Subject: A machine to carry and set heavy glass, 60 a year

Hello,

We hire out lifting gear to glaziers. Our customers set large panes with six people and straps, and they get hurt. We want a battery-powered wheeled glazing robot that holds a pane by vacuum and is guided by one person on foot.

It must handle 800 kg with the arm drawn in, 500 kg at 1.85 m and 300 kg at 2.28 m ahead of the front axle. The middle of the grip must reach 3.4 m above the floor with the pane upright. It should also pick up glass lying flat and set roof lights overhead. At the opening the fitter needs at least 40 mm of fine movement each way, sideways and up and down.

With empty pads it has to pass a 1 m wide opening and stand in a goods lift 3.6 m deep. Our trailers can take 2.5 t. It should drive at 4 km/h and climb a 10% ramp empty. Sites are wet and gritty. We want ten panes a day from one overnight charge at an ordinary 230 V socket.

Vacuum lifting falls under EN 13155: the loss of one supply or hose must not drop the pane, and what is left must hold twice the rated load. If the battery dies with a pane in the air, the crew must be able to bring it down by hand.

We expect to take 60 a year, and the machine should cost no more than €40,000 to build. A steel fabricator will make it. He has no budget for moulds or casting patterns, and few hours for machining large welded frames. Our own fitters do the servicing, so they need to reach the battery and wearing parts with hand tools.

Regards,
Fleet manager

# The design

**What tips it and what holds it down**

I start with the pane, because it wants to tip the machine over its front wheels. Drawn in, the middle of the glass is 1.14 m ahead of the front axle, so 800 kg makes 912 kg·m. The other two points on the load chart make 925 and 684. Legs reaching forward under the pane would resist this, but they would stand exactly where the window sill is. I use counterweight instead. Eighteen side plates of about 16 kg and eight rear plates of about 26 kg make 490 kg, and 285 × 1.72 + 205 × 2.01 gives about 900 kg·m. That all but balances the pane. The batteries and rear frame work against the boom and wrist. The trailer's 2.5 t rules out simply adding more steel. All 26 plates have hand slots, so they come off one by one.

Sideways there is less to spare. Two folding outriggers put jacks 2.37 m apart, and they are needed only when at least two of these meet: load swung, steering turned, boom high.

The pane takes 912 / 1.76 = 518 kg off the rear axle. A driven rear wheel would slip just when the machine is loaded, so I drive the front wheels and steer the rear pair. A bought 24 V transaxle gives 380 N m a wheel: 2 × 380 / 0.23 = 3.3 kN. The empty machine on a 10% ramp asks 2.1 kN, plus about 0.4 for rolling.

**Reach inside a short machine**

A fixed boom with 2.28 m of reach would be 1.15 m longer than the drawn-in one. That makes 4.4 m, too long for the lift. A single extension of 1150 fits, but at full stroke only about 180 mm would remain between its tail and mouth supports. With 300 kg out there, that is 8.0 kN m / 0.18 = 44 kN on nylon. Two extensions, 650 and 500, keep 680 mm at the outer mouth and bring this to 12 kN. With 500 kg at 1.85 m and the 650 run out first, it is 11.1 / 0.68 = 16 kN.

The inner section is a 100 × 140 × 8 box. With 800 kg acting 1.35 m beyond its mouth pads, 10.6 kN m over 125 cm³ makes 85 MPa before its own weight. Nylon pads sit on shim packs and side pucks have setting screws, so ordinary tube tolerance is good enough and a fitter can take up wear with hand tools.

For lift I compare electric spindles with hydraulic cylinders. Cylinders win because a hand pump can work them when the battery is dead. Two of 80 bore at 180 bar push 181 kN, and on their shortest lever of 294 mm give 53 kN m. The pane asks 800 × 9.81 × 2.64 = 20.7 kN m. With the boom's own weight and some jerk I allow 40, an estimate still to be tested.

**Turning the glass**

The wrist has tilt, swing and rotation, plus short slides of ±50 sideways and ±75 vertically. Steering, swing and rotation each have a worm slewing drive of the same type, which serves the price and the spares shelf. The worm also holds without a brake.

Swing is worst with the pads facing the floor, when its axis lies level: 7.85 kN × 0.51 m = 4.0 kN m for a pane centred on the hub, against 5.7 from the larger motor. Rotation gives 2.3 kN m, so an 800 kg pane must be gripped within about 0.25 m of the hub. At that limit swing asks 7.85 × √(0.51² + 0.25²) = 4.5, before the head's own weight.

A fourth such drive for tilt would be tidy, but it is rated at 6.5 kN m and the pane alone asks 7.85 × 0.90 = 7.1. I use a 110 bore cylinder lying back over the nose, working the yoke through a rocker and two couplers. With the pane upright at full lift its lever is 98 mm, which gives 15 kN m. At the end of its travel the lever is 69 mm and gives 10.6.

**Not dropping it**

There are two pads and two vacuum circuits. One circuit per pad would leave the pane hanging by one end after a failure. So each pad is split by an inner seal, and each circuit has about half of both pads, 0.42 m² for the inner and 0.40 for the outer. At the alarm level of 78 kPa and friction 0.5, the outer circuit alone holds 0.402 × 78 × 0.5 = 15.7 kN, 2.0 times the load. Each has its own pump, tank and fuse. The release valves keep their state without power.

**Plate, not castings**

At 60 a year with no patterns, the structure is welded from laser-cut plate and box tube, nearly all of it S355. The mast and the spine of the frame are one 12 mm plate on each side, so the mast's bending runs into the frame without crossing a weld. Machining stays mostly on small turned parts. The mast's hub and the guide tubes are reamed after welding for bronze bushes, the kingpin's bearings sit in a turned cartridge that is bolted in, and shims take up the frame's width at the transaxle. The hood and side panels are 2 mm sheet. Pins in the boom and wrist are 42CrMo4. The pad plates are routed aluminium.

Wheels, cylinders, drives, pumps, power pack and controllers are bought. Two 12 V, 190 Ah batteries lie low in the frame, and a length of each sill unbolts so that they slide out sideways. The valve driver boards sit in an IP65 case.

Oil hoses run up the right of the boom; signals and vacuum run up the left. Both turn back in rolling loops. These use half the combined stroke, 575 mm, of a 599 mm lower run. The pin beside them is therefore flush with the boom.

Assembly goes: weld, ream and paint; axles and steering; counterweight; batteries and the equipment shelf, with their leads and hoses; covers and outriggers; lift cylinders; the nested boom as a unit; nose, wrist, hub and pads; then the boom's hoses, bleeding and a load test.

**Check against the brief**

- Load chart: lift, swing, rotation and tilt have the torque. Tilt has least to spare in one corner, and isn't fully shown there. With the boom at 65° and the yoke at its −90° stop, the pane asks 6.2 kN m with the pads' middle 160 mm below the hub, as bolted, and 7.5 with the beam turned over and the vertical slide at its top. I estimate 1.8 more for the wrist itself, so turned over it asks 9.3. A 100 bore would give only 8.5 there, so the cylinder has 110 on its 36 rod: 8.5 × (110² − 36²) / (100² − 36²) = 10.6. A pane gripped 0.25 m above the hub adds 0.3 and leaves only about a tenth, so the wrist must be weighed. The hose guard beneath is kept low enough to clear the thick barrel by 3 mm as drawn. Welding scatter can use that up, so the guard needs slotted holes.
- Tipping: I estimate a lean of 5.8° on the wheels and 11.6° on the jacks. To be tested. A 10% ramp is 5.7°, so while a pad holds, the level sensor cuts travel at a lean of 2°, with the front wheels about 0.6 m onto the ramp, and leaves only the way back.
- Grip height 3.4 m: met, 3.76 m.
- Flat and overhead glass: met, with a condition. The linkage turns 125°, so the pads face the floor only with the boom level or lower, and the ceiling only from 55° up, with the glass 3.56 m or more above the floor. To pick up low glass, the boom must also run out until pads and pane clear the machine's nose.
- Fine movement: met, ±50 and ±75.
- 1 m opening: met, 888 mm over the outrigger hinges.
- 3.6 m lift: met, 3.27 m with the boom level.
- 2.5 t: met, 2190 kg.
- 4 km/h and 10% empty: met. The ramp's 2.5 kN × 1.11 m/s takes 2.8 of the motor's 4 kW, at 1480 rpm. Fully laden, the same ramp needs more than the continuous rating.
- EN 13155: 2.0 times on one circuit by calculation, with nothing to spare. That rests on a friction of 0.5, which wet glass may not give: to be tested. If it falls short, the pads must grow along the beam, with counterweight to match, until their area times the wet friction equals the present area times 0.5.
- Lowering by hand: provided by a hand pump behind the upper half of the side door. To be tested. A door in one piece would open only with the right outrigger swung out, which takes over 0.9 m beside the machine. So the door is split at 400 mm, above the folded arm's jack, which ends at 390, and its upper half needs only 0.6 m.
- Ten panes a day: 4.6 kWh on board, and 190 / 30 = 6.3 h of charging at least. 30 A at 29 V is 0.9 kW, which a 230 V socket gives. To be tested.
- Wet and grit: to be tested.
- One person on foot: a radio receiver is fitted. Guiding a full pane alone is to be tested.
- Service: met for the batteries, for the pads and side pucks at the boom's mouths, and for the vacuum seals. Glued seals would have to be cut out, so these snap into dovetail grooves by hand: the foot is 18 mm wide under a mouth of 16. Their tightness without glue is to be tested. Missed for the pucks in the sections' tails, which need the boom drawn apart. For the buyer: may the pucks be a workshop job?
- €40,000: not costed. Parts and machining hours must be priced at 60 a year. Plate weldments, the shared slewing drive and bought running gear serve it.

Two weak spots remain. With a load swung aside I estimate 310 MPa where the yoke's floor meets its sides, close to what S355 bears, so that weld needs strain gauges. Gussets or thicker plate must bring it below 355 / 2 = 178, since lifting gear has to bear twice its load without yielding: missed. If it is all plate bending, 16 mm instead of 12 gives 310 × (12 / 16)² = 174, with nothing to spare, so plate, gussets and the counterweight for them have to be worked out together. And at full lift the boom's tail ends 5 mm above the steering cap, so above 45° the boom creeps and a sounder warns. A hand can still be crushed there, so fixed guards must close off the tail's path: missed. They have to be laid out round the hoses, which loop out to 192 mm from the machine's middle beside the tail, and must leave the mast's stop buttons in reach.

Open points, none of them in the model that follows:

- Before release: wet grip, yoke, tail guards, the hose guard's slots, cost, wrist weight, and trials of the hand pump, the ramp cut-out, the seals, lift, tipping, one-person handling, a day's charge, and wet and grit.
- Also to meet the brief: the buyer's word on the pucks in the boom's tails.

design.py (build123d, millimetres) builds the pieces and their assembly, and ends with product, the parts list, where each made piece names the folder of its shop programs. Its other words: bodies: what moves as one, the first standing still; joins: how the copies of a body hold; joints: a tree, each at 0 in the pose drawn; after: joints that move first; loops: pins that close a linkage; couples: gears, screws, belts and cables; rolls: how it runs on the floor; cables: drawn only; order: each copy with the way it comes from, and how far; show: about six seconds of the product at work; along: threaded on before the wire is fixed; in_place: wound, tied or threaded where it sits; carries: the load of its use; yearly: how many are made in a year; spec: the ratings, loads, sizes and flows of such a product; drives: what moves each axis; tools: tool points with their payload; unit: two parts of one bought reducer or screw. Part 1 of 7:

FILE: design.py
"""Wheeled glazing robot. X forward, Y to its left, Z up, from the floor under the front axle."""

from functools import cache
from math import acos, atan2, cos, degrees, dist, hypot, pi, radians, sin, tan

from build123d import *


# Stock
SHEET, LIGHT, MEDIUM, STOUT, HEAVY = 2, 6, 8, 10, 12
PITCH = {3: 0.5, 4: 0.7, 5: 0.8, 6: 1, 8: 1.25, 10: 1.5, 12: 1.75, 16: 2, 20: 2.5, 24: 3}
CLEAR = {3: 3.4, 4: 4.5, 5: 5.5, 6: 6.6, 8: 9, 10: 11, 12: 13.5, 16: 17.5, 20: 22}
G14, G38, G14_PITCH, PORT_DEEP = 13.16, 16.66, 1.337, 13  # G1/4 and G3/8 ports, ISO 228
PIPE_DRILL, FITTING = {G14: 11.8, G38: 15.25}, 26
RUNNING, PRESS, BEARING_FIT, SLIP, LUG_PLAY, WELD_PLAY = 0.08, 0.09, 0.03, 0.02, 0.3, 0.4
CLOSURE, DRILLED_PLAY = 0.08, 0.25  # what a bronze bush's bore loses when it is pressed in; the next drill over a pin
CAP_T, SUNK_HEAD = 6, 2.24

# Wheels and axles
WHEELBASE = 1760
FRONT_R, FRONT_W, FRONT_Y, FRONT_RIM, FRONT_DISC = 230, 180, 350, 140, 32
REAR_R, REAR_W, REAR_Y, REAR_RIM, REAR_DISC = 210, 170, 215, 120, 25
RIM_T = 6
FRONT_STUDS, REAR_STUDS = (60, 8), (56, 5)  # radius, count
AXLE_SEAT, AXLE_SHIM, AXLE_FLANGE, AXLE_SLOT = 248, 3, (140, 120, 14), 37
AXLE_CHEEK_Y, AXLE_BOLTS = AXLE_SEAT - AXLE_SHIM - HEAVY / 2, (55, 45)
MOTOR_AT = (-105, 100)  # from the front axle
HUB_BEARING, HUB_IN, HUB_OUT, HUB_THREAD = (35, 62, 18), 178, 272, (70, 2)  # 32007
REAR_AXLE, SPINDLE_END, SPINDLE_THREAD, SEAT_FILLET = 60, 295, (24, 1.5), 1
THRUST_WASHER, CASTLE_NUT, SPLIT_PIN, SPLIT_HOLE = (25, 44, 4), (9, 15, 34, 5.5), 4.6, 5.2  # DIN 937: hexagon, height, crown and slot; ISO 1234
SPLIT_AT = HUB_OUT + THRUST_WASHER[2] + CASTLE_NUT[0] + 4
KING_BEARINGS, KING_LOW, KING_HIGH = [(65, 100, 23), (60, 95, 23)], 428, 698  # 32013 under 32012
KING_FOOT, KING_STEM, KING_THREAD = 168, 90, (60, 2)
KING_TUBE, KING_FLANGE, KING_SCREWS = 120, (156, 26), (69, 6)
SPLINE, SPLINE_TIP, SPLINE_LONG, SPLINE_PLAY, STEER_CAP = (1.5, 36, 25), 57, 22, 0.1, 20  # module, teeth and pressure angle
RUNOUT_D, RUNOUT_LONG, RUNOUT_SLOPE = 50, 36, 10  # the waist in which the hob runs out

# Frame
FLOOR_Z, FLOOR_TOP, SILL_TOP = 130, 138, 238
FRAME_REAR, BULKHEAD_X, FRONT_X = -1347, -256, 272
SILL_Y, SILL_W = 330, 40
GATE, GATE_LUG, GATE_SCREWS = (-1205, -600), 30, (180, 216)  # the length of each sill that unbolts for the battery
BUMPER_T, BUMPER_TOP, TOW_Y, TOW_AT = 20, 285, 390, (295, 200)
MAST_Y, MAST_IN, MAST_OUT, MAST_BACK = 69, 63, 75, -1554
MAST_FRONT = [(-1300, 745), (-1392, 1105)]
MAST_LEAN = 15
SPINE_TOP, SPINE_BLEND = 400, 80
TAIL_X, TAIL_LOW, TAIL_TOP = -1906, 450, 682
FOOT_AT, FOOT_DEEP = (-1468, 735), 150
STOP_AT, STOP_SCREWS = (-1514, 775), [(0, -27), (0, 27)]
CHEEK_WAY = [(-1505, 925, 10), (-1440, 905, 10), (-1440, 992, 10), (-1505, 1014, 10)]
FRONT_WAY, BACK_WAY, BULKHEAD_WAY = (64, 94, 17), (74, 64, 17), (384, 74, 27)  # lined windows for the hoses
FRONT_WAY_AT, BACK_WAY_Z, BULKHEAD_WAY_Z = 80, 930, 490
MAST_CLIP, CLIP_SLOT = (-1535, 910), (43, 19)

# Covers
SIDE_Y, FRAME_Y, CROWN_Y = 345, 340, 160
CROWN = [(-580, 730), (-460, 730), (115, 563), (FRONT_X, 472)]
SHOULDER, LIP, LIP_SCREW = 46, 75, 64
BACK_EDGE = (-1340, 240)
SEAM_X, ARCH_R = CROWN[0][0], 245
COVER_SCREWS = [(-1380 + 194 * i, CROWN[0][1] - LIP_SCREW) for i in range(5)]
HOOD_SCREWS = (45, 300, 80)  # along each length of the hood
SEAM_ROWS = (262, 385, 515, 630)
STRAP_WIDE, STRAP_Y, STRAP_SCREW, WINDOW_SCREW = (-28, 24), 300, (-14, 98), (-985, 648)
NOSE_SCREWS = [(140 * i, 268) for i in range(-2, 3)]
DOOR, DOOR_SEAM = (-1208, -622, 272, 515), 400  # its halves part just above the folded outrigger's jack
HINGE_Z, LATCH_Z, HINGE_OUT = (312, 450), (305, 440), 5
VENT = (-549, -262, 345, 585)
VENT_SCREWS = [(-503, 572), (-294, 572), (-535, 450), (-276, 450)]
LOUVRE_W, LOUVRE_H = 10, 6.5
DOOR_LOUVRES = 68, [(-1088 + 114 * i + 57 * (k % 2), 474 - 30 * k) for k in range(7) for i in range(4 - k % 2)]
VENT_LOUVRES = 80, [(-464 + 122 * i, 546 - 34 * k) for k in range(6) for i in range(2)]
LEFT_LOUVRES = 84, [(700 + 120 * i, 495 - 30 * k) for k in range(8) for i in range(3)]
SWITCH_Y, SWITCH_Z, SWITCH_POSTS = -313, 602, [(-1046, 552), (-930, 552)]
SOUNDER_AT, SOUNDER_SCREWS = (-1326, 598), (28, 24)
ISOLATOR_X, SOCKET_X, KEY_X, GAUGE_X = -1156, -1048, -985, -926
BARREL, BARREL_THREAD = 46, 24  # of the switches

# Counterweight
WEIGHT_TOP, WEIGHT_Y, SLAB, REAR_SLABS = 680, 300, 25, 8
GRIP, GRIP_AT = (128, 40, 12), (-1742, 632)
WEIGHT_RODS = [(-1860, 580), (-1650, 580)]
WEIGHT_STUDS, WEIGHT_STUD, HAND_SLOT, HAND_SLOTS = [(0, 510), (0, 630)], 245, (110, 32, 15), [(-170, 636), (170, 636)]

# Outriggers
ARM_X, ARM_Y, ARM_REACH, ARM_ROOT, ARM_GAP = -320, 390, 794, 100, 50
ARM_LOW, ARM_HIGH, EAR_R = 137.5, 290.5, 32
ARM_PIN, LOCK_AT, HINGE_TOP, HINGE_HALF, CATCH_AT = 25, 32, 340, 56, (665, 165)
LOCK_PIN, LOCK_HOLE, LOCK_LONG = 20, 20.5, 195
ARM_SWITCH_AT, SWITCH_THREAD, SWITCH_LONG, SWITCH_GAP = (ARM_X + LOCK_AT, 258), (12, 1), 70, 2
ARM_LEAD_AT, LEAD_WAY, HINGE_NOTCH = (ARM_X - LOCK_AT, ARM_SWITCH_AT[1]), 14, (ARM_X - HINGE_HALF - 4, -220, 200, ARM_HIGH + 8, 6)
ARM_FALL, ARM_SHEET = [(ARM_ROOT + 0.5, ARM_HIGH), (630, 230)], 5
STRAIN_SENSOR, STRAIN_AT, STRAIN_SCREWS = (64, 26, 14), 46, [(-22, 0), (22, 0)]
JACK_LOW, JACK_HIGH, JACK_BAR, JACK_NUT = 55, 390, 368, (183, 230)
JACK_FOOT, JACK_TRAVEL, THIN_NUT, TOMMY = (31, 46), 80, 12, 11
FOOT_BALL, JACK_NIPPLE = (15, 11), sum(JACK_NUT) / 2  # height and radius of the swivel's ball

# Equipment under the covers
SHELF_TOP = SPINE_TOP + MEDIUM
SHELF_SCREWS, SHELF_SLOT = [(-1120 + 75 * i, y) for i in range(12) for y in (-MAST_Y, MAST_Y)], (-1145, 20)  # the slots' end and width
BATTERY, BATTERY_AT = (513, 223, 223), (-903, 197.5)
PUMP_AT, PUMP_FEET = [(-430, -135), (-430, -245)], [(-95, 0), (95, 0)]
TANK_AT, TANK_FEET = [(-950, 0), (-530, 0)], [(-160, 0), (160, 0)]
CHARGER_AT, CHARGER_FEET = (-430, 195), [(-135, 0), (135, 0)]
PACK_AT, PACK_FEET = (-730, 205), [(x, y) for x in (60,) for y in (-90, 90)] + [(-200, -110), (-200, 110)]
MANIFOLD_AT, MANIFOLD, MANIFOLD_FEET = (-560, -10), (240, 90, 70), [(-111, -35), (111, 35)]
VALVE_X, GALLERY_Y, GALLERY_Z, PORT_Z, PORTS_OFF = (-75, -25, 25, 75), 15, 17, 44, 1.25
VALVE_SCREWS = [(-15.5, -20.25), (15.5, -20.25), (-16.25, 20.25), (16.25, 20.25)]  # ISO 4401-03
CONTROLLER_AT, CONTROLLER_FEET = (-430, -235), [(x, y) for x in (-105, 105) for y in (-60, 60)]
CONTACTOR_AT, SMALL_FEET = [(-680, -255), (-680, -165)], [(-42, 0), (42, 0)]
FUSE_AT, RECEIVER_AT = [(-800, -255), (-800, -300), (-680, -305), (-800, -97), (-800, -57), (-330, 108)], (-800, -165)
SPEED_AT, SPEED_FEET = (-330, 230), [(0, -80), (0, 80)]
ALARM_AT, LEVEL_AT, CROSS_FEET = (-1160, -190), (-1160, 0), [(0, -42), (0, 42)]
EARTH_AT = (-1048, -232)
SHELF_WAYS = [(-590, -190), (-590, -280), (-400, -125), (-830, 0)]
VACUUM_VALVE_AT = [(-345, y) for y in (-28, 28)]
RELEASE_AT, RELEASE_FEET = [(-320, -96), (-320, -138)], [(-32, 0), (32, 0)]
BOARD_AT, BOARD, BOARD_HOLES, BOARD_LIFT = [(-1000, 5), (-1000, -150)], (190, 100), [(x, y) for x in (-89, 0, 89) for y in (-44, 44)], 10
BOARD_OUTPUTS, BOARD_INPUTS = [(14 * i - 70, 30) for i in range(12)], [(15 * i - 5, -34) for i in range(6)]
BOARD_T, BOARD_CORNER, PLUG_TOP = 1.6, 3, 10
BOARD_SUPPLY, BOARD_BUS = [(-86, 34), (-86, 28.3)], [(-70, -34), (-50, -34)]
SUPPLY_PEGS = [(-6.2, -0.3), (6.2, -0.3)]  # Mega-Fit 76829
CASE_AT, CASE, CASE_WALL, CASE_FEET = (-1000, -72.5), (222, 285, 76), 4, [(-80, 20), (80, -20)]
ENTRIES = [(11 * (i % 8 - 3.5), 38 + 13 * (i // 8)) for i in range(22)]  # one for each plug of a board
SWITCH_FEET = [(-1170, -285), (-900, -285)]
HAND_PUMP_AT, HAND_PUMP, HAND_PUMP_SCREWS, HAND_VALVES = (-1045, 474), (160, 66, 65), (72, 24), (-8, 19, 46)
PUMP_LEVER, LEVER_OUT, LEVER_CLIPS = (18, 400), 14, [(x, 426) for x in (-1180, -900)]

# Slewing drives: steering, swing and rotation share one size
SLEW_R, SLEW_H, WORM_AT, WORM_Z, WORM_END = 130, 100, 160, 45, 120
SLEW_BOLTS, RING_BOLTS = (105, 6, 30), (95, 12)
SLEW_RATIO = 48
GEROTOR = (28, 70)  # of the small and the large motor
MOTOR_BOLT = 53.2  # SAE A two-bolt flange
MOTOR_PORT = (15, 44, 100)  # off the middle, out from the axis, along it
STEER_DECK = TAIL_TOP + HEAVY
KING_TOP = STEER_DECK + SLEW_H + STEER_CAP - 0.5
STEER_COVER, STEER_FEET = (-1915, -1680, 140, 864), [(x, y) for x in (-1880, -1750) for y in (-160, 160)]
VISOR_X, TAIL_WAY, TAIL_SILL = -1648, (-1664, 120), 838  # the opening for the boom's tail: its front, half its width, and its rear edge's height
RELIEF_AT, RELIEF, RELIEF_SCREWS = (-1686, 797), (52, 80, 40), [(-10, -17), (-10, 17)]

# Boom, from its pivot, x along it
PIVOT, LIFT, LIFT_RANGE = (-1500, 1145), 15, (-10, 65)
PIVOT_PIN, KEEPER_SCREW = 50, 42
BOOM_Y, BOOM_IN, BOOM_OUT = 87, 82, 92
BOOM_AXIS, BOOM_LOW, BOOM_TOP, BOOM_TAIL, BOOM_MOUTH = 168, 56, 280, -420, 1140
RAM_Y, RAM_FOOT, RAM_EYE, RAM_PIN, RAM_SHUT, RAM_STROKE = 132, (-1255, 820), (1025, -16), 40, 771, 495
LUG_IN, LUG_OUT = 104, 160
RAM_BUSH, PIN_COLLAR, SMALL_COLLAR = 40, (64, 24, 10, 13), (50, 34, 8, 22)  # diameter, length, cross screw and its place
FOOT_LOCK, EYE_LOCK, EXTEND_LOCK = LUG_IN - HEAVY / 2 - PIN_COLLAR[3], PIN_COLLAR[3] - BOOM_IN, BOOM_IN - SMALL_COLLAR[3]
RAM_VALVE_SCREWS = [(x, 0) for x in (320, 420)]
MIDDLE, INNER, TUBE_WALL = (140, 180, -330, 1335), (100, 140, -150, 1345), 8  # wide, high, from, to
STROKES = (650, 500)
PAD_GAP, PAD_PLAY, PUCK_AT, PUCK_SEAT = 12, 0.3, (45, 125), 25
DIAPHRAGMS = (9, 85, 161)  # from the middle tube's tail, on both sides of each puck
PAD_X, PAD_SCREW, WEAR_PAD, HEAD_WALL = (1085, 1292), 24, (-80, 40, -50, 50), 25
SHIM, SIDE_PUCK, PUCK_DISC, PUCK_PAIR = 2, 40, (32, 6), 31
WIPER, WIPER_Z, WIPER_SCREWS = (25, 170), 150, (110, 190)
NIPPLES, COLLAR_NIPPLE = [(682, 256), (1104, 84)], (1255, 97)
HOLDER_X, HOLDER_Z, HOLDER_SCREW = (1060, 1300), 38, 22
EXTEND_Y, EXTEND_Z, EXTEND_PIN, EXTEND_BACK, EXTEND_FORE, BRIDGE_X, FLANGE_SCREW = 41, 328, 30, 257, 1335, 1235, 28
CHEEK_CAP, CHEEK_SCREWS = (1240, 340), [(0, -17), (0, 13)]
CHANNEL_X, CHANNEL_W, CHANNEL_SCREWS = 545, 72, [(x, 216) for x in (-330, 0, 330)]
ANCHOR, LANE, BIGHT = 15, BOOM_OUT + 12.5, 261  # half the hose block's length; the loops' inner edge, clear of the nipples; where their lower run ends
CANISTER_AT, CANISTER_SCREWS = (400, 90), (-190, 190)
COUPLING_AT, BOOM_CLIP = [(-305, 215), (-215, 215)], (-30, 128)
REEL_X, REEL_FEET, REEL_GUARD_FEET = -262, [(0, -42), (0, 42)], [(x, y) for x in (-55, 55) for y in (-70, 70)]
GUARD_SCREWS = [(1212, 432), (1248, 432)]
SHIFT_RODS, SHIFT_ROD, SHIFT_RAM, SHIFT = [(1448, 65), (1448, 299)], PIVOT_PIN, (1440, 182), 50
HEAD_Y, HEAD_OUT, SHIFT_SCREW, SHIFT_LUG = 82, 88, 44, 25
SHIFT_TUBE, SHIFT_BARREL, SHIFT_BORE = 80, 60, 50  # both shifts share the cylinder's size
GUARD_Y = HEAD_OUT + LIGHT

# Nose and tilt linkage, from the tilt pin
TILT_AT, TILT_PIN, TILT_RANGE = (1735, 175), 40, (-90, 35)
NOSE_BACK, NOSE_IN, NOSE_OUT, FORK_Y = -219, 78, 98, 149
TRUNNION, ROCKER_PIVOT, LINK_PIN = (-276, 357), (-164, 106), 30
ROCKER_TIP, ROCKER_EYE, ROCKER_Y = 290, (247, 69), 34
COUPLER, COUPLER_T, COUPLER_Y, YOKE_PIN = 222, 20, 50.5, (158, 130)
TRUNNION_PIN, TRUNNION_LONG, TRUNNION_SCREWS = 40, 54, (30, 6, 90)
TILT_BORE, TILT_SHUT, TILT_STROKE, STROKE_ROD = 110, 123, 305, 75  # the piston bottoms just past each end of the range
LINER, LINER_PRESS, SWING_ROOM = 2, 0.05, 6  # wall of the self-lubricating bushes; room over the carrier and its barrel's bolt for the weldments' scatter
COLLAR_SCREW, COLLAR_HALF, COLLAR_BORE = (-56, -29), 24, (11, 6)  # the stroke sensor's clamp: its screw, half its width, and the counterbore for the head
NOSE_CLIP = (-227, 210)

# Wrist
YOKE_Y, YOKE_IN, YOKE_OUT, YOKE_FLOOR, YOKE_ROOF = 164, 158, 170, -210, 376
SWING_X, HEAD_Z, WEB_X, RIB_TOP = 395, 84, 238, 91
WEB_LOW, FLOOR_EAR = YOKE_FLOOR + SLEW_H, (28, 12, 48)  # the ear's length, and its width at tip and root
CARRIER_LOW, CARRIER_HIGH, CARRIER_X, CARRIER_Y = YOKE_FLOOR + SLEW_H + HEAVY, 308, 65, 119
GUIDE_Y, GUIDE_ROD, RISE = 68, 40, 75
NECK_X, NECK_Y, NECK_Z = 180, 54, 79
WRIST_VALVE, WRIST_VALVE_SCREWS, GUARD_WINDOWS = (-88, 70), [(-16, -62), (-16, 62)], (-72, 40)
WRIST_SECTIONS = [(GUARD_WINDOWS[0], 44), (GUARD_WINDOWS[0], 76), *[(GUARD_WINDOWS[1] + x, z) for x, z in ((-14, 46), (14, 46), (0, 74))]]
WRIST_GUARD_SCREWS = [(x, y) for x in (-70, 45) for y in (-142, 142)]
UNION_SCREWS, UNION_HEAD, UNION_PORTS = [(0, -32), (0, 32)], (116, 46, 6), (47, 12)

# Pad frame, x from the swing axis
HUB_X = NECK_X + HEAVY + SLEW_H
BEAM_X, BEAM, BEAM_LONG, BEAM_PITCH, BEAM_BOLT = 355, 60, 1530, 80, 160
BEAM_SET = -2 * BEAM_PITCH  # the beam is bolted one hole off its middle, for a pane that hangs low
SLEEVE_AT, CLAMP_Z, PINCH, BEAM_STOP = BEAM_X + 0.5, (-195, -130, 130, 195), 1, 750
PAD_SPAN, PAD, PAD_FACE = 14 * BEAM_PITCH, (850, 500, 70), 502
PAD_T, SEAL_T, SEAL_W, GROOVE, DOVETAIL = 25, 12, 16, 4, 1
SEALS, SEAL_LIPS, SEAL_BAND = [(814, 464, 52), (698, 320, 53)], (18, 12), 8  # the inner one halves the area
MAT_T, MAT_RIB, MAT_SPINE, MAT_GAP = SEAL_T - GROOVE, 18, 24, 160
INNER_MAT, OUTER_MAT = (630, 258, 16), [(776, 426, 33), (728, 350, 68)]
STUDS, STUD_LONG, STUD_SHANK, BUFFER = [(y, z) for y in (-100, 100) for z in (-150, 150)], 52, 20, 22
STUD_THREAD, STUD_FLOOR = 16, 18.5  # depth of the studs' threads in the pad, and of their flat-bottomed holes
STRAP_SCREWS = [(y, z) for y in (-53, 53) for z in (-38, 38)]
HUB_SIDE = [(36.4, -140), (116, -58), (116, 58), (36.4, 140)]
PAD_PORTS, GAUGE_PORTS = ([(-290, z), (-378, z)] for z in (-70, 70))  # into the inner and the outer circuit
TIES = (700, 405, -255, -670)
PANE, PANE_AT = (15, 1060, 2100), (-97, -185)

SIDE, END, TOP = Plane.XZ, Plane.YZ, Plane.XY
UP, DOWN, FORE, AFT, LEFT, RIGHT = (0, 0, 1), (0, 0, -1), (1, 0, 0), (-1, 0, 0), (0, 1, 0), (0, -1, 0)
CUT = Mode.SUBTRACT


def both(v):
    return (-v, v)


def four(a, b):
    return [(u, v) for u in both(a) for v in both(b)]


def ring(radius, count, start=0):
    return [(radius * cos(a), radius * sin(a)) for a in (radians(start + 360 * i / count) for i in range(count))]


def moved(spots, *centres):
    return [(u + a, v + b) for a, b in centres for u, v in spots]


def rect(u0, u1, v0, v1, r=0):
    return [(u0, v0, r), (u1, v0, r), (u1, v1, r), (u0, v1, r)]


def centred(w, h, r=0, at=(0, 0)):
    return rect(at[0] - w / 2, at[0] + w / 2, at[1] - h / 2, at[1] + h / 2, r)


def slope(a, b):
    return degrees(atan2(b[1] - a[1], b[0] - a[0]))


def polar(at, length, angle):
    return (at[0] + length * cos(radians(angle)), at[1] + length * sin(radians(angle)))


def turn(spot, angle, about=(0, 0)):
    return polar(about, hypot(*spot), slope((0, 0), spot) + angle)


def aim(a, b):
    """The frame at side-view point a, with x toward b."""
    return Pos(a[0], 0, a[1]) * Rot(0, -slope(a, b), 0)


def on(x, y, z, way=UP):
    """The place of a round part whose own z points that way."""
    return Plane((x, y, z), x_dir=LEFT if way[0] else FORE, z_dir=way).location


def flank(spot, y):
    """The place of a part that stands outward on a side face."""
    return on(spot[0], y, spot[1], LEFT if y > 0 else RIGHT)


def back_edge(z):
    return BACK_EDGE[0] - (z - BACK_EDGE[1]) * tan(radians(MAST_LEAN))


def crown(depth):
    """The line that runs so far under the hood's crown, from its first kink to the nose."""
    kinks = [polar(k, depth / cos(radians(a - b) / 2), (a + b) / 2 - 90) for k, a, b in zip(CROWN[1:], FALLS, FALLS[1:])]
    return kinks + [(FRONT_X, CROWN[-1][1] - depth / cos(radians(FALLS[-1])))]


FALLS = [slope(a, b) for a, b in zip(CROWN, CROWN[1:])]
REAR_PANEL_SCREWS = [(back_edge(z) + 24, z) for z in (270, 380, 490, 600)] + [(SEAM_X - 14, z) for z in SEAM_ROWS]
FRONT_PANEL_SCREWS = [(SEAM_X + 14, z) for z in SEAM_ROWS] + [(-225, 420), (255, 345)]
LIP_SCREWS = [turn((s, -LIP_SCREW), a, k) for s, a, k in zip(HOOD_SCREWS, FALLS, CROWN)]
HINGE_SCREWS = [(14, z) for z in both(14)]
LATCH_X, LATCH_SCREWS = DOOR[1] + 11, [(0, z) for z in both(18)]
LEFT_VENT_LOUVRES = VENT_LOUVRES[0], [(-x, z) for x, z in VENT_LOUVRES[1]]
SIDE_SLABS = range(MAST_OUT, WEIGHT_Y, SLAB)
RING_PAIRS = [p for p in ring(*RING_BOLTS) if abs(p[0]) > 60]
HOLDERS = [[(x, BOOM_AXIS + z) for z in both(HOLDER_Z)] for x in HOLDER_X]
HOSE_BLOCK = moved(CHANNEL_SCREWS, (CHANNEL_X, 0))[-1]
GATE_HOLES = [(x, z) for x in both((GATE[1] - GATE[0] - GATE_LUG) / 2) for z in GATE_SCREWS]
HOLDER_SCREWS = four(HOLDER_SCREW, HOLDER_SCREW)
CASE_POSTS, LID_SCREWS = moved(BOARD_HOLES, *[(x - CASE_AT[0], y - CASE_AT[1]) for x, y in BOARD_AT]), four(CASE[0] / 2 - 7, CASE[1] / 2 - 7)
SHELF_FEET = moved(CONTROLLER_FEET, CONTROLLER_AT) + moved(SMALL_FEET, *CONTACTOR_AT, *FUSE_AT, RECEIVER_AT, *VACUUM_VALVE_AT) + moved(SPEED_FEET, SPEED_AT) + moved(CROSS_FEET, ALARM_AT, LEVEL_AT) + moved(CASE_FEET, CASE_AT)
FORK_RODS = [(x - TILT_AT[0], z - TILT_AT[1]) for x, z in SHIFT_RODS]
FORK_RAM = (SHIFT_RAM[0] - TILT_AT[0], SHIFT_RAM[1] - TILT_AT[1])


def manifold_bores():
    """Each drilling of the manifold but its galleries: mouth, direction, diameter, depth, length of thread."""
    long, wide, high = MANIFOLD
    bores = [((*p, high), DOWN, CLEAR[8], high, 0) for p in MANIFOLD_FEET]
    for x in VALVE_X:
        bores += [((*p, high), DOWN, 5, 15, 12) for p in moved(VALVE_SCREWS, (x, 0))]
        for way in both(1):
            bores.append(((x + way * 10.4, PORTS_OFF, high), (0, way * GALLERY_Y - PORTS_OFF, GALLERY_Z - high), 7, high - GALLERY_Z, 0))
            bores.append(((x, way * 8.75 + PORTS_OFF, high), DOWN, 7, high - PORT_Z + 1, 0))
            bores.append(((x, way * wide / 2, PORT_Z), (0, -way, 0), G14, 18, PORT_DEEP))
            bores.append(((x, way * wide / 2, PORT_Z), (0, -way, 0), 7.5, wide / 2 - way * PORTS_OFF - 5, 0))
    return bores


MANIFOLD_BORES = manifold_bores()

BOOM = Pos(PIVOT[0], 0, PIVOT[1]) * Rot(0, -LIFT, 0)
RAM_TOP = turn(RAM_EYE, LIFT, PIVOT)
RAM, RAM_LONG = aim(RAM_FOOT, RAM_TOP), dist(RAM_FOOT, RAM_TOP)
NOSE = BOOM * Pos(TILT_AT[0], 0, TILT_AT[1])
YOKE = NOSE * Rot(0, LIFT, 0)
COUPLER_END = turn(YOKE_PIN, -LIFT)
DIAGONAL = dist(ROCKER_PIVOT, COUPLER_END)
ROCKER_ANGLE = slope(ROCKER_PIVOT, COUPLER_END) + degrees(acos((ROCKER_TIP**2 + DIAGONAL**2 - COUPLER**2) / (2 * ROCKER_TIP * DIAGONAL)))
ROCKER_END, TILT_EYE = polar(ROCKER_PIVOT, ROCKER_TIP, ROCKER_ANGLE), turn(ROCKER_EYE, ROCKER_ANGLE, ROCKER_PIVOT)
ROCKER, LINK, TILT_RAM = NOSE * aim(ROCKER_PIVOT, ROCKER_END), NOSE * aim(ROCKER_END, COUPLER_END), NOSE * aim(TRUNNION, TILT_EYE)
TILT_LONG = dist(TRUNNION, TILT_EYE)
CARRIER = YOKE * Pos(SWING_X, 0, 0)
HEAD = CARRIER * Pos(0, 0, HEAD_Z)
PADS = [HEAD * Pos(0, 0, BEAM_SET + z) for z in both(PAD_SPAN / 2)]
KING = Pos(-WHEELBASE, 0, 0)
STEER_DRIVE = KING * Pos(0, 0, STEER_DECK) * Rot(0, 0, 180)
SWING_DRIVE = CARRIER * Pos(0, 0, YOKE_FLOOR)
ROTATE_DRIVE = HEAD * Plane((NECK_X + HEAVY, 0, 0), x_dir=RIGHT, z_dir=FORE).location
WORM = on(-WORM_AT, -WORM_END, WORM_Z, RIGHT)
FOOT = Pos(FOOT_AT[0], 0, FOOT_AT[1]) * Rot(0, -MAST_LEAN, 0)
MAST_FACE = aim(*MAST_FRONT) * Pos(0, 0, STOUT) * Rot(180, 0, 0)
HOOD = [aim(a, b) for a, b in zip(CROWN, CROWN[1:])]
SHOULDER_FALL = slope((CROWN_Y, SHEET / 2), (SIDE_Y - SHEET / 2, SHOULDER))
SHOULDERS = [Pos(SEAM_X + STRAP_SCREW[0], 0, 0) * Rot(0, 0, a) * Pos(0, CROWN_Y, -SHEET / 2) * Rot(-SHOULDER_FALL, 0, 0) * Pos(0, STRAP_SCREW[1], SHEET / 2) for a in (180, 0)]
ARMS = [Pos(ARM_X, y, 0) * Rot(0, 0, 180) for y in both(ARM_Y)]
ARM_SENSOR = Pos(0, 0, -ARM_SHEET / 2) * aim(*ARM_FALL) * Pos(STRAIN_AT, 0, 0)
SWITCH_FACE = ARM_Y + LOCK_AT - LOCK_PIN / 2 - SWITCH_GAP
FRONT_WHEELS = [flank((0, FRONT_R), y) for y in both(FRONT_Y)]
REAR_WHEELS = [KING * flank((0, REAR_R), y) for y in both(REAR_Y)]
HUB_BEARINGS = [on(0, 0, HUB_IN - REAR_Y), on(0, 0, HUB_OUT - REAR_Y, DOWN)]
KING_SEATS = [KING * on(0, 0, KING_LOW), KING * on(0, 0, KING_HIGH, DOWN)]
MOTOR_PORTS = [on(x, *MOTOR_PORT[1:], LEFT) for x in both(MOTOR_PORT[0])]
SIDE_PORTS = [Rot(0, 0, 90) * port for port in MOTOR_PORTS]
RELIEF_SEAT, RELIEF_PORTS = flank(RELIEF_AT, -STEER_COVER[2] - 3), [on(RELIEF[0] / 2, y, 22, FORE) for y in both(20)]
HUB_SLANT = slope(*HUB_SIDE[:2])
HUB_PORT = polar(polar(HUB_SIDE[0], 57, HUB_SLANT), 2, HUB_SLANT - 90)
HUB_PORTS = [on(BEAM_X, HUB_PORT[0], way * HUB_PORT[1], (0, sin(radians(HUB_SLANT)), -way * cos(radians(HUB_SLANT)))) for way in both(1)]
HALF_TURN = Rot(0, 0, 180)
HEAD_TUBES = [BOOM * on(x, 0, z, LEFT) * Rot(0, 0, a) for (x, z), a in zip(SHIFT_RODS, (90, -90))]
MOUTHS = [[BOOM * on(x, 0, BOOM_AXIS + z, DOWN if z > 0 else UP) for z in both(half)] for x, half in zip(PAD_X, (MIDDLE[1] / 2 + PAD_GAP, MIDDLE[1] / 2 - TUBE_WALL))]
SLIDE_TUBES = [HEAD * Pos(0, y, 0) * HALF_TURN for y in both(GUIDE_Y)]
GATE_X = sum(GATE) / 2
SIDES, OUTWARD, HANGING = (HALF_TURN, Rot()), (Rot(), Rot(180, 0, 0)), (Rot(), HALF_TURN)
PAD_BACK = PAD_FACE - SEAL_T + GROOVE - PAD_T
PLATES = [at * Rot(a, 0, 0) for at, a in zip(PADS, (180, 0))]
SPIDER_BACK = PAD_BACK - STUD_LONG - STOUT
UNION_IN, UNION_OUT = [on(x, 0, 0, DOWN) for x in both(UNION_PORTS[1])], [Pos(*p, SLEW_H + 18) for p in four(*UNION_PORTS)]


def pucks(wide, high, back):
    """The places of the pucks in the tail of a boom section."""
    over = [on(back + x, 0, BOOM_AXIS + z, UP if z > 0 else DOWN) for x in PUCK_AT for z in both(high / 2)]
    return over + [flank((back + PUCK_AT[0], BOOM_AXIS + z), y) for y, z in four(wide / 2, PUCK_PAIR)]


# Features, for use inside BuildPart


def profile(plane, corners):
    """A closed outline on a plane; a corner is (u, v) or (u, v, radius)."""
    with BuildSketch(plane) as sketch:
        Polygon(*[c[:2] for c in corners], align=None)
        for u, v, r in (c for c in corners if c[2:] and c[2]):
            fillet(sketch.vertices().sort_by_distance((u, v, 0))[0], r)
    return sketch.sketch


def circles(plane, d, spots):
    with BuildSketch(plane) as sketch:
        with Locations(*spots):
            Circle(d / 2)
    return sketch.sketch


def plate(plane, t, corners, mode=Mode.ADD):
    extrude(profile(plane, corners), amount=t / 2, both=True, mode=mode)


def disc(plane, t, d, *spots):
    extrude(circles(plane, d, spots or [(0, 0)]), amount=t / 2, both=True)


def window(plane, corners):
    plate(plane, 4000, corners, CUT)


def holes(plane, d, *spots):
    extrude(circles(plane, d, spots or [(0, 0)]), amount=2000, both=True, mode=CUT)


def blind(plane, d, depth, *spots):
    extrude(circles(plane, d, spots or [(0, 0)]), amount=depth, dir=-plane.z_dir, mode=CUT)


def tapped(plane, d, depth, *spots):
    """Blind threads, drilled three pitches deeper."""
    blind(plane, d, depth, *spots)
    blind(plane, d - PITCH[d], depth + 3 * PITCH[d], *spots)


def countersunk(plane, d, *spots):
    holes(plane, CLEAR[d], *spots)
    extrude(circles(plane, SUNK_HEAD * d, spots), amount=-(SUNK_HEAD * d - CLEAR[d]) / 2, taper=45, mode=CUT)


def block(x0, x1, y0, y1, z0, z1, r=0, mode=Mode.ADD):
    plate(TOP.offset((z0 + z1) / 2), z1 - z0, rect(x0, x1, y0, y1, r), mode)


def rod(a, b, d, mode=Mode.ADD):
    way = Vector(b) - Vector(a)
    extrude(circles(Plane(a, z_dir=way), d, [(0, 0)]), amount=way.length, dir=way, mode=mode)


def turned(*corners):
    """A body of revolution about z through (radius, z) corners."""
    revolve(profile(SIDE, corners), Axis.Z)


def sleeve(bore, d, z0, z1, edge=1):
    a, b = bore / 2, d / 2
    turned((a + edge, z0), (b - edge, z0), (b, z0 + edge), (b, z1 - edge), (b - edge, z1), (a + edge, z1), (a, z1 - edge), (a, z0 + edge))


def hub(seat, d, half, deep):
    """A tube along z about its middle, bored for a bush at each end, with a grease nipple's thread toward +x."""
    a, b = seat / 2, d / 2
    end = [(a - 2, half - deep), (a, half - deep), (a, half - 1), (a + 1, half), (b - 1, half), (b, half - 1)]
    turned(*end, *[(r, -z) for r, z in end[::-1]])
    blind(END.offset(b + 1), 6, b)


def housing(seat, d, half):
    """A tube along z about its middle, reamed through after welding for a bush at each end, with a grease nipple's thread toward +x."""
    sleeve(seat, d, -half, half)
    blind(END.offset(d / 2 + 1), 6, d / 2)


def collar(bore, d, long, screw, at):
    """A boss that is welded to a plate on z = 0, tapped from +x for the cross screw that locks its pin."""
    sleeve(bore + LUG_PLAY, d, 0, long)
    blind(END.offset(d / 2 + 1), screw, d / 2, (0, at))


def sill(long):
    box_tube(END, SILL_W, SILL_TOP - FLOOR_TOP, 4, 6, long)


def edging(long, wide, r, t):
    """A rubber frame that snaps into a window; its lip lies on z = 0."""
    for z0, z1, out in ((0, 2, 4), (-t, 0, 0), (-t - 2, -t, 1.2)):
        plate(TOP.offset((z0 + z1) / 2), z1 - z0, centred(long + 2 * out, wide + 2 * out, r + out))
    window(TOP, centred(long - 4, wide - 4, r - 2))


def puck(long):
    """A side puck, its back on z = 0 and recessed for the steel disc."""
    r = SIDE_PUCK / 2
    turned((0, 0), (r - 0.5, 0), (r, -0.5), (r, 1.5 - long), (r - 1.5, -long), (0, -long))
    blind(TOP, *PUCK_DISC)


def washer(bore, d, t):
    turned((bore / 2, 0), (d / 2 - 0.5, 0), (d / 2, 0.5), (d / 2, t - 1), (d / 2 - 1, t), (bore / 2, t))


def box_tube(plane, w, h, wall, r, long):
    plate(plane, long, centred(w, h, r))
    window(plane, centred(w - 2 * wall, h - 2 * wall, r - wall))


def folded(plane, t, corners):
    """Sheet with parallel bends. A corner is (u, v, from, to): the sheet's middle in the plane, and its two ends along the normal."""
    mid, at = 1.5 * t if t < LIGHT else 2 * t, [Vector(*c[:2]) for c in corners]
    ways = [(b - a).normalized() for a, b in zip(at, at[1:])]
    angles = [0] + [degrees(atan2(a.cross(b).Z, a.dot(b))) for a, b in zip(ways, ways[1:])] + [0]
    back, ends = [mid * tan(radians(abs(a)) / 2) for a in angles], []
    for i, c in enumerate(corners):
        near = [[c[e] + (corners[k][e] - c[e]) * back[i] / (at[k] - at[i]).length for k in (i - 1, i + 1) if 0 <= k < len(at)] for e in (2, 3)]
        ends.append((max(near[0]), min(near[1])))
    for i, way in enumerate(ways):
        a, b, across = at[i] + way * back[i], at[i + 1] - way * back[i + 1], Vector(UP).cross(way)
        leg = Plane(plane.location * Plane(a, x_dir=way, z_dir=-across).location)
        plate(leg, t, [(0, ends[i][0]), ((b - a).length, ends[i + 1][0]), ((b - a).length, ends[i + 1][1]), (0, ends[i][1])])
        if angle := angles[i + 1]:
            centre = plane.from_local_coords(b + across * (mid if angle > 0 else -mid))
            edge = profile(Plane(plane.location * Plane(b, x_dir=across, z_dir=way).location), rect(-t / 2, t / 2, *ends[i + 1]))
            revolve(edge, Axis(centre, plane.z_dir * (1 if angle > 0 else -1)), abs(angle))


def hat(plane, t, half, high, brim, w0, w1):
    """A top-hat section that stands on v = 0; half and high are its inside."""
    a, b = half + t / 2, high + t / 2
    folded(plane, t, [(u, v, w0, w1) for u, v in [(-brim, t / 2), (-a, t / 2), (-a, b), (a, b), (a, t / 2), (brim, t / 2)]])


def hood_section(rear, front):
    """Crown, shoulders and lips; rear and front give the ends for a depth under the crown."""
    half = [(CROWN_Y, SHEET / 2), (SIDE_Y - SHEET / 2, SHOULDER), (SIDE_Y - SHEET / 2, LIP)]
    folded(END, SHEET, [(y, -d, rear(d), front(d)) for y, d in [(-y, d) for y, d in half[::-1]] + half])


def mitre(i):
    return tan(radians(FALLS[i] - FALLS[i + 1]) / 2)


def louvres(long, spots):
    """Punched louvres on the -y face of a side sheet, open downward."""
    for y, mode in ((-SHEET / 2, Mode.ADD), (SHEET / 2, CUT)):
        planes = [Plane((x + long / 2, y, z - LOUVRE_W / 2), x_dir=AFT, z_dir=UP) for x, z in spots]
        add([Solid.make_wedge(long, LOUVRE_H, LOUVRE_W, LOUVRE_H, 0, long - LOUVRE_H, 0, p) for p in planes], mode=mode)


def foot(long, wide, d, spots):
    """The 4 mm mounting foot of a bought unit."""
    block(-long / 2, long / 2, -wide / 2, wide / 2, 0, 4, 4)
    holes(TOP, CLEAR[d], *spots)


def panel_unit(bezel, proud, d):
    """A control with a threaded barrel for a ring nut; the 22 size fits a 22.5 hole (IEC 60947-5-1)."""
    turned((0, proud), (bezel / 2, proud, 2), (bezel / 2, 0), (d / 2, 0), (d / 2, -BARREL_THREAD), (d / 2 - 1, -BARREL_THREAD - 1), (d / 2 - 1, -BARREL), (0, -BARREL))


def fuse_holder():
    foot(104, 36, 6, SMALL_FEET)
    block(-32, 32, -16, 16, 4, 34, 3)
    for x in both(20):
        rod((x, 0, 34), (x, 0, 48), 14)


def fitting(d, long, across):
    rod((0, 0, -long), (0, 0, 0), d)
    extrude(hexagon(TOP, across), amount=12)
    rod((0, 0, 12), (0, 0, FITTING), across - 1)
    holes(TOP, 7.5)


def axle_slot(z):
    """Open downward, round over the axle tube at that height."""
    return [(-AXLE_SLOT, z - FRONT_R), (AXLE_SLOT, z - FRONT_R), *[(x, z + AXLE_SLOT, AXLE_SLOT - 1) for x in both(AXLE_SLOT)[::-1]]]


def rear_panel():
    low, high = SILL_TOP + 1, CROWN[0][1] - LIP - 1
    return [(back_edge(low), low), (SEAM_X - 1, low), (SEAM_X - 1, high), (back_edge(high), high)]


def half_door(z0, z1, low, high):
    """The door between two heights, with the radii of its lower and upper corners."""
    a, b = DOOR[0] + 2, DOOR[1] - 2
    plate(SIDE, SHEET, [(a, z0, low), (b, z0, low), (b, z1, high), (a, z1, high)])
    holes(SIDE, CLEAR[4], *[(DOOR[0] + u, z + v) for z in HINGE_Z if z0 < z < z1 for u, v in HINGE_SCREWS])
    louvres(DOOR_LOUVRES[0], [(x, z) for x, z in DOOR_LOUVRES[1] if z0 < z < z1])


def side_weight():
    plate(SIDE, SLAB, [(TAIL_X, TAIL_LOW, 6), (-1500, TAIL_LOW, 14), (-1560, WEIGHT_TOP, 14), (TAIL_X, WEIGHT_TOP, 6)])
    holes(SIDE, CLEAR[20], *WEIGHT_RODS)
    window(SIDE, centred(*GRIP, GRIP_AT))


def spline_flanks(inner, outer, play=0):
    """Three points on each involute flank of the steering spline, counter-clockwise; play thickens the teeth."""
    module, teeth, angle = SPLINE
    pitch = module * teeth / 2

    def half_tooth(r):
        at_pitch, here = radians(angle), acos(pitch * cos(radians(angle)) / r)
        return degrees((pi * module / 2 + play) / (2 * pitch) + tan(at_pitch) - at_pitch - tan(here) + here)

    radii = (inner, (inner + outer) / 2, outer)
    return [[polar((0, 0), r, 360 * i / teeth - way * half_tooth(r)) for r in radii[::way]] for i in range(teeth) for way in (1, -1)]


def spline(plane, flanks):
    with BuildSketch(plane) as sketch:
        with BuildLine():
            for flank, onward in zip(flanks, flanks[1:] + flanks[:1]):
                ThreePointArc(*flank)
                RadiusArc(flank[-1], onward[0], -hypot(*onward[0]))
        make_face()
    return sketch.sketch


SHAFT_SPLINE = spline_flanks(SPLINE[0] * (SPLINE[1] / 2 - 1.25), SPLINE_TIP / 2 + 0.3)
HUB_SPLINE = spline_flanks(SPLINE[0] * (SPLINE[1] / 2 - 0.75), SPLINE_TIP / 2 + 0.3, SPLINE_PLAY)


def slide_outline():
    wide, neck = CARRIER_Y - HEAVY / 2 - 1, NECK_Y + HEAVY / 2 + 6
    half = [(-48, wide, 12), (48, wide, 12), (48, neck, 8), (NECK_X, neck, 0)]
    return half + [(x, -y, r) for x, y, r in half[::-1]]


def hub_outline(tongue):
    quarter = [(122, 60, 6), (42, 146, 6), (42, tongue, 3)]
    return [(y * a, z * b, r) for a, b, way in ((1, 1, 1), (-1, 1, -1), (-1, -1, 1), (1, -1, -1)) for y, z, r in quarter[::way]]


def seal_ring(plane, long, wide, r):
    with BuildSketch(plane) as sketch:
        RectangleRounded(long, wide, r)
        RectangleRounded(long - 2 * SEAL_W, wide - 2 * SEAL_W, r - SEAL_W, mode=CUT)
    return sketch.sketch


def seal_loft(long, wide, r, *levels):
    """A solid through outlines that stand so far outside a seal's foot, each at its height."""
    return Solid.make_loft([profile(TOP.offset(z), centred(long + 2 * out, wide + 2 * out, r + out)).wire() for z, out in levels], ruled=True)


def seal_foot(size, z=0):
    """A seal's dovetail foot, which also cuts its groove."""
    return seal_loft(*size, (z, DOVETAIL), (z + GROOVE, 0)) - seal_loft(*size, (z, -SEAL_W - DOVETAIL), (z + GROOVE, -SEAL_W))


def seal_lip(size, lip):
    """A lip that reaches so far outward, or inward if negative, and lies flat on the glass."""
    root = 0 if lip > 0 else -SEAL_W
    flare = seal_loft(*size, (GROOVE + 2, root), (SEAL_T - 1.5, root + lip), (SEAL_T, root + lip))
    core = seal_loft(*size, (GROOVE + 2, -SEAL_W / 2), (SEAL_T, -SEAL_W / 2))
    add(flare - core if lip > 0 else core - flare)


def barrel(x0, x1, d, bore, rod_d, base=25, gland=40):
    """A hydraulic barrel along x, shut at x0, with its gland at x1."""
    way = 1 if x1 > x0 else -1
    rod((x0, 0, 0), (x1, 0, 0), d)
    rod((x0 + way * base, 0, 0), (x1 - way * gland, 0, 0), bore, CUT)
    rod((x1 - way * gland, 0, 0), (x1 + way * 30, 0, 0), rod_d + 0.1, CUT)


def piston(x0, x1, bore, rod_d, thick):
    """A piston at x0 with its rod to x1."""
    rod((x0, 0, 0), (x1, 0, 0), rod_d)
    rod((x0, 0, 0), (x0 + (thick if x1 > x0 else -thick), 0, 0), bore - 0.1)


def tyre(r, wide, rim, blocks):
    h, bead = wide / 2, rim - 12
    turned((bead, 22 - h), (rim, 22 - h), (rim, 10 - h), (rim + 0.4 * (r - rim), -h, 60), (r, 10 - h, 30), (r, h - 10, 30), (rim + 0.4 * (r - rim), h, 60), (rim, h - 10), (rim, h - 22), (bead, h - 22))
    revolve(profile(SIDE, rect(bead + 14, r - 26, 26 - h, h - 26, 20)), Axis.Z, mode=CUT)
    for z in both(h / 4):
        revolve(profile(SIDE, rect(r - 7, r + 1, z - 3, z + 3)), Axis.Z, mode=CUT)
    for way, start in ((1, 0), (-1, 180 / blocks)):
        notch = [(r + 2, way * h / 2.6), (r - 8, way * h / 2.6), (r - 10, way * (h - 25)), (r - 30, way * (h + 2)), (r + 2, way * (h + 2))]
        extrude([profile(SIDE.rotated((0, 0, start + 360 * i / blocks)), notch).face() for i in range(blocks)], amount=4, both=True, mode=CUT)


def wheel_rim(wide, rim, dish, centre, studs):
    h, well = wide / 2 - 22, rim - 12
    turned((centre, dish), (well - 14, dish), (well - 4, dish - 12), (well - 4, -h - 10), (rim - 0.1, -h - 10, 3), (rim - 0.1, -h), (well, -h), (well, h), (rim - 0.1, h), (rim - 0.1, h + 12, 4),
           (well - 4, h + 12, 4), (well - 6, h - 8), (well - 14, h - 14), (well - 18, dish + RIM_T), (centre, dish + RIM_T))
    holes(TOP, CLEAR[12], *ring(*studs))
    rod((10 - well, -40, h - 12), (26 - well, -36, h + 10), 9)


def cone(bore, d, wide):
    """Inner ring and rollers of a taper roller bearing; its back lies on z = 0."""
    a, b = bore / 2, d / 2
    turned((a, 1.5), (a + 1.5, 0), (a + 0.45 * (b - a), 0), (b - 2.6, 4), (b - 5.6, wide - 2), (a + 0.3 * (b - a), wide - 1), (a, wide - 1))


def cup(bore, d, wide):
    b = d / 2
    turned((b - 2.5, 4), (b, 4), (b, wide), (b - 5.5, wide), (b - 5.5, wide - 2))


def shaft_nut(d, across, high):
    turned((d / 2, 0), (across / 2 - 4, 0), (across / 2, 4), (across / 2, high), (d / 2, high))
    for at in ring(across / 2, 4):
        window(TOP, centred(6, 6, 0, at))

def pin(d, long, thread=10):
    """A ground pin of 42CrMo4 as sold, 30 HRC, along z about its middle, tapped at both ends."""
    r, h = (d - RUNNING) / 2, long / 2
    turned((0, -h), (r - 1.5, -h), (r, 1.5 - h), (r, h - 1.5), (r - 1.5, h), (0, h))
    tapped(TOP.offset(h), thread, 2 * thread)
    tapped((-TOP).offset(h), thread, 2 * thread)


def bush(bore, d, long, flange, t):
    """A flanged bush, its flange on z = 0, bored larger by what the press takes back."""
    a, b = (bore + CLOSURE) / 2, (d + PRESS) / 2
    turned((a + 0.5, -long), (b - 0.5, -long), (b, 1.5 - long), (b, 0), (flange / 2, 0), (flange / 2, t), (a + 1, t), (a, t - 1), (a, 0.5 - long))


def orbital_motor(ports):
    """SAE A flange on z = 0, and two G3/8 ports."""
    plate(TOP.offset(7), 14, centred(130, 86, 30))
    holes(TOP, CLEAR[12], *[(x, 0) for x in both(MOTOR_BOLT)])
    turned((0, -6), (41.2, -6), (41.2, 0), (36, 14), (36, 70), (44, 74), (44, 150), (40, 160), (0, 160))
    block(-40, 40, -44, 44, 76, 124, 12)
    blind((-TOP).offset(6), 25.1, 80)
    for port in ports:
        extrude(circles(Plane(port), 26, [(0, 0)]), amount=-12)
        blind(Plane(port), G38, 12)


def gerotor(long):
    rod((0, 0, -46), (0, 0, 75), 25)
    rod((0, 0, 74.2), (0, 0, 73.8 + long), 55.8)
    block(-4, 4, 0, 15.3, -44, -10)


# Standard fasteners
HEXAGON = {3: 5.5, 4: 7, 5: 8, 6: 10, 8: 13, 10: 16, 12: 18, 16: 24, 20: 30, 24: 36}


def hexagon(plane, across):
    with BuildSketch(plane) as sketch:
        RegularPolygon(across / 2, 6, major_radius=False)
    return sketch.sketch


def shank(d, long):
    return [(d / 2, 0), (d / 2, 0.6 - long), (d / 2 - 0.6, -long), (0, -long)]


@cache
def make_socket_screw(d, long):
    """ISO 4762."""
    r, key = {3: (2.75, 2.5), 4: (3.5, 3), 5: (4.25, 4), 6: (5, 5), 8: (6.5, 6), 10: (8, 8), 12: (9, 10)}[d]
    with BuildPart() as part:
        turned((0, d), (r - 0.09 * d, d), (r, 0.9 * d), (r, 0), *shank(d, long))
        extrude(hexagon(TOP.offset(d), key), amount=-0.55 * d, mode=CUT)
    return part.part


@cache
def make_button_screw(d, long):
    """ISO 7380."""
    r, high, key = {4: (3.8, 2.2, 2.5), 6: (5.25, 3.3, 4), 8: (7, 4.4, 5)}[d]
    with BuildPart() as part:
        turned((0, high), (0.45 * r, high), (0.9 * r, 0.4 * high), (r, 0.15 * high), (r, 0), *shank(d, long))
        extrude(hexagon(TOP.offset(high), key), amount=-0.6 * high, mode=CUT)
    return part.part


@cache
def make_countersunk_screw(d, long):
    """ISO 10642."""
    r = SUNK_HEAD * d / 2
    with BuildPart() as part:
        turned((0, 0), (r, 0), (d / 2, d / 2 - r), *shank(d, long)[1:])
        extrude(hexagon(TOP, 2 * d / 3), amount=-0.35 * d, mode=CUT)
    return part.part


@cache
def make_hex_bolt(d, long):
    """ISO 4017."""
    with BuildPart() as part:
        turned((0, 0), *shank(d, long))
        extrude(hexagon(TOP, HEXAGON[d]), amount={6: 4, 8: 5.3, 10: 6.4, 12: 7.5, 16: 10}[d])
    return part.part


@cache
def make_nut(d):
    """ISO 4032."""
    with BuildPart() as part:
        extrude(hexagon(TOP, HEXAGON[d]), amount={6: 5.2, 10: 8.4, 16: 14.8, 20: 18}[d])
        holes(TOP, d)
    return part.part


@cache
def make_thin_nut(d):
    """ISO 4035."""
    with BuildPart() as part:
        extrude(hexagon(TOP, HEXAGON[d]), amount=d / 2)
        holes(TOP, d)
    return part.part


@cache
def make_lock_nut(d):
    """ISO 10511."""
    flats, high = {4: (3.2, 5), 6: (5.2, 7)}[d]
    with BuildPart() as part:
        extrude(hexagon(TOP, HEXAGON[d]), amount=flats)
        rod((0, 0, 0), (0, 0, high), 0.94 * HEXAGON[d])
        holes(TOP, d)
    return part.part


# Frame


@cache
def make_floor():
    # Belly plate, tapped for what stands on it
    with BuildPart() as part:
        plate(TOP, MEDIUM, rect(FRAME_REAR, BULKHEAD_X - HEAVY / 2, -SILL_Y, SILL_Y))
        holes(TOP, 8, *[(BATTERY_AT[0] + x, y) for x, y in four(BATTERY[0] / 2 + 24, BATTERY_AT[1])])
        holes(TOP, 6, *moved(PUMP_FEET, *PUMP_AT), *moved(TANK_FEET, *TANK_AT), *moved(CHARGER_FEET, CHARGER_AT))
    return part.part


@cache
def make_rear_sill():
    with BuildPart() as part:
        sill(GATE[0] - 1 - FRAME_REAR)
    return part.part


@cache
def make_front_sill():
    with BuildPart() as part:
        sill(BULKHEAD_X - HEAVY / 2 - GATE[1] - 1)
    return part.part


@cache
def make_battery_gate():
    # With the side panel and this off, the battery slides out; the screws bear on its inner wall
    spots = moved(GATE_HOLES, (0, -(FLOOR_TOP + SILL_TOP) / 2))
    with BuildPart() as part:
        sill(GATE[1] - GATE[0])
        holes(SIDE, CLEAR[10], *spots)
        blind(SIDE.offset(SILL_W / 2), 18, SILL_W / 2, *spots)
    return part.part


@cache
def make_gate_lug():
    # x = 0 is its screws
    with BuildPart() as part:
        plate(SIDE, HEAVY, rect(-GATE_LUG / 2, GATE_LUG / 2 + 40, GATE_SCREWS[0] - 16, GATE_SCREWS[1] + 16, 4))
        holes(SIDE, 10, *[(0, z) for z in GATE_SCREWS])
    return part.part


@cache
def make_battery_rail():
    # With the sill it forms the battery's tray
    with BuildPart() as part:
        plate(SIDE, STOUT, centred(400, 40, 0, (BATTERY_AT[0], FLOOR_TOP + 20)))
    return part.part


@cache
def make_sill_end():
    with BuildPart() as part:
        plate(END, STOUT, rect(MAST_OUT, SILL_Y + SILL_W / 2 + 8, FLOOR_Z - 4, SILL_TOP + 8, 4))
    return part.part


@cache
def make_mast_cheek():
    # Mast, tail and the spine of the frame in one plate
    front, back = BULKHEAD_X - HEAVY / 2, TAIL_X + 20
    with BuildPart() as part:
        plate(SIDE, HEAVY, [(front, FLOOR_TOP), (front, SPINE_TOP), (-1215, SPINE_TOP, SPINE_BLEND), *MAST_FRONT, polar(PIVOT, 54, 42), (MAST_BACK, PIVOT[1]), (MAST_BACK, TAIL_TOP), (back, TAIL_TOP), (back, TAIL_LOW), (-1480, TAIL_LOW), (-1380, 290), (-1357, FLOOR_TOP)])
        disc(SIDE, HEAVY, 108, PIVOT)
        holes(SIDE, 84 + WELD_PLAY, PIVOT)
        holes(SIDE, CLEAR[20], *WEIGHT_RODS)
        holes(SIDE, 36, STOP_AT)
        holes(SIDE, 4, *moved(STOP_SCREWS, STOP_AT))
        holes(SIDE, 6, MAST_CLIP)
        holes(SIDE, 70, (-1190, 300), (-560, 300), (-340, 300))
        window(SIDE, CHEEK_WAY)
        tapped(TOP.offset(SPINE_TOP), 8, 14, *[(x, 0) for x, y in SHELF_SCREWS if y > 0])
    return part.part


@cache
def make_mast_hub():
    with BuildPart() as part:
        housing(60, 84, 78)
    return part.part


@cache
def make_mast_front():
    # Web between the cheeks, with the signal lamp's screws
    with BuildPart() as part:
        plate(TOP.offset(-MEDIUM / 2), MEDIUM, rect(0, dist(*MAST_FRONT) - 10, -MAST_IN, MAST_IN))
        holes(TOP, 6, *[(170, y) for y in both(20)])
        holes(TOP, 14.5, (135, 0))
        window(TOP, centred(*FRONT_WAY, (FRONT_WAY_AT, 0)))
    return part.part


@cache
def make_mast_back():
    with BuildPart() as part:
        plate(END, MEDIUM, rect(-MAST_IN, MAST_IN, TAIL_TOP + 20, PIVOT[1] - 70))
        window(END, centred(*BACK_WAY, (0, BACK_WAY_Z)))
    return part.part


@cache
def make_mast_apron():
    # Closes the mast under the tail
    with BuildPart() as part:
        folded(SIDE, 4, [(x, z, -MAST_IN, MAST_IN) for x, z in [(-1462, TAIL_LOW - 4), (-1368, 293), (-1345, FLOOR_TOP + 0.4)]])
    return part.part
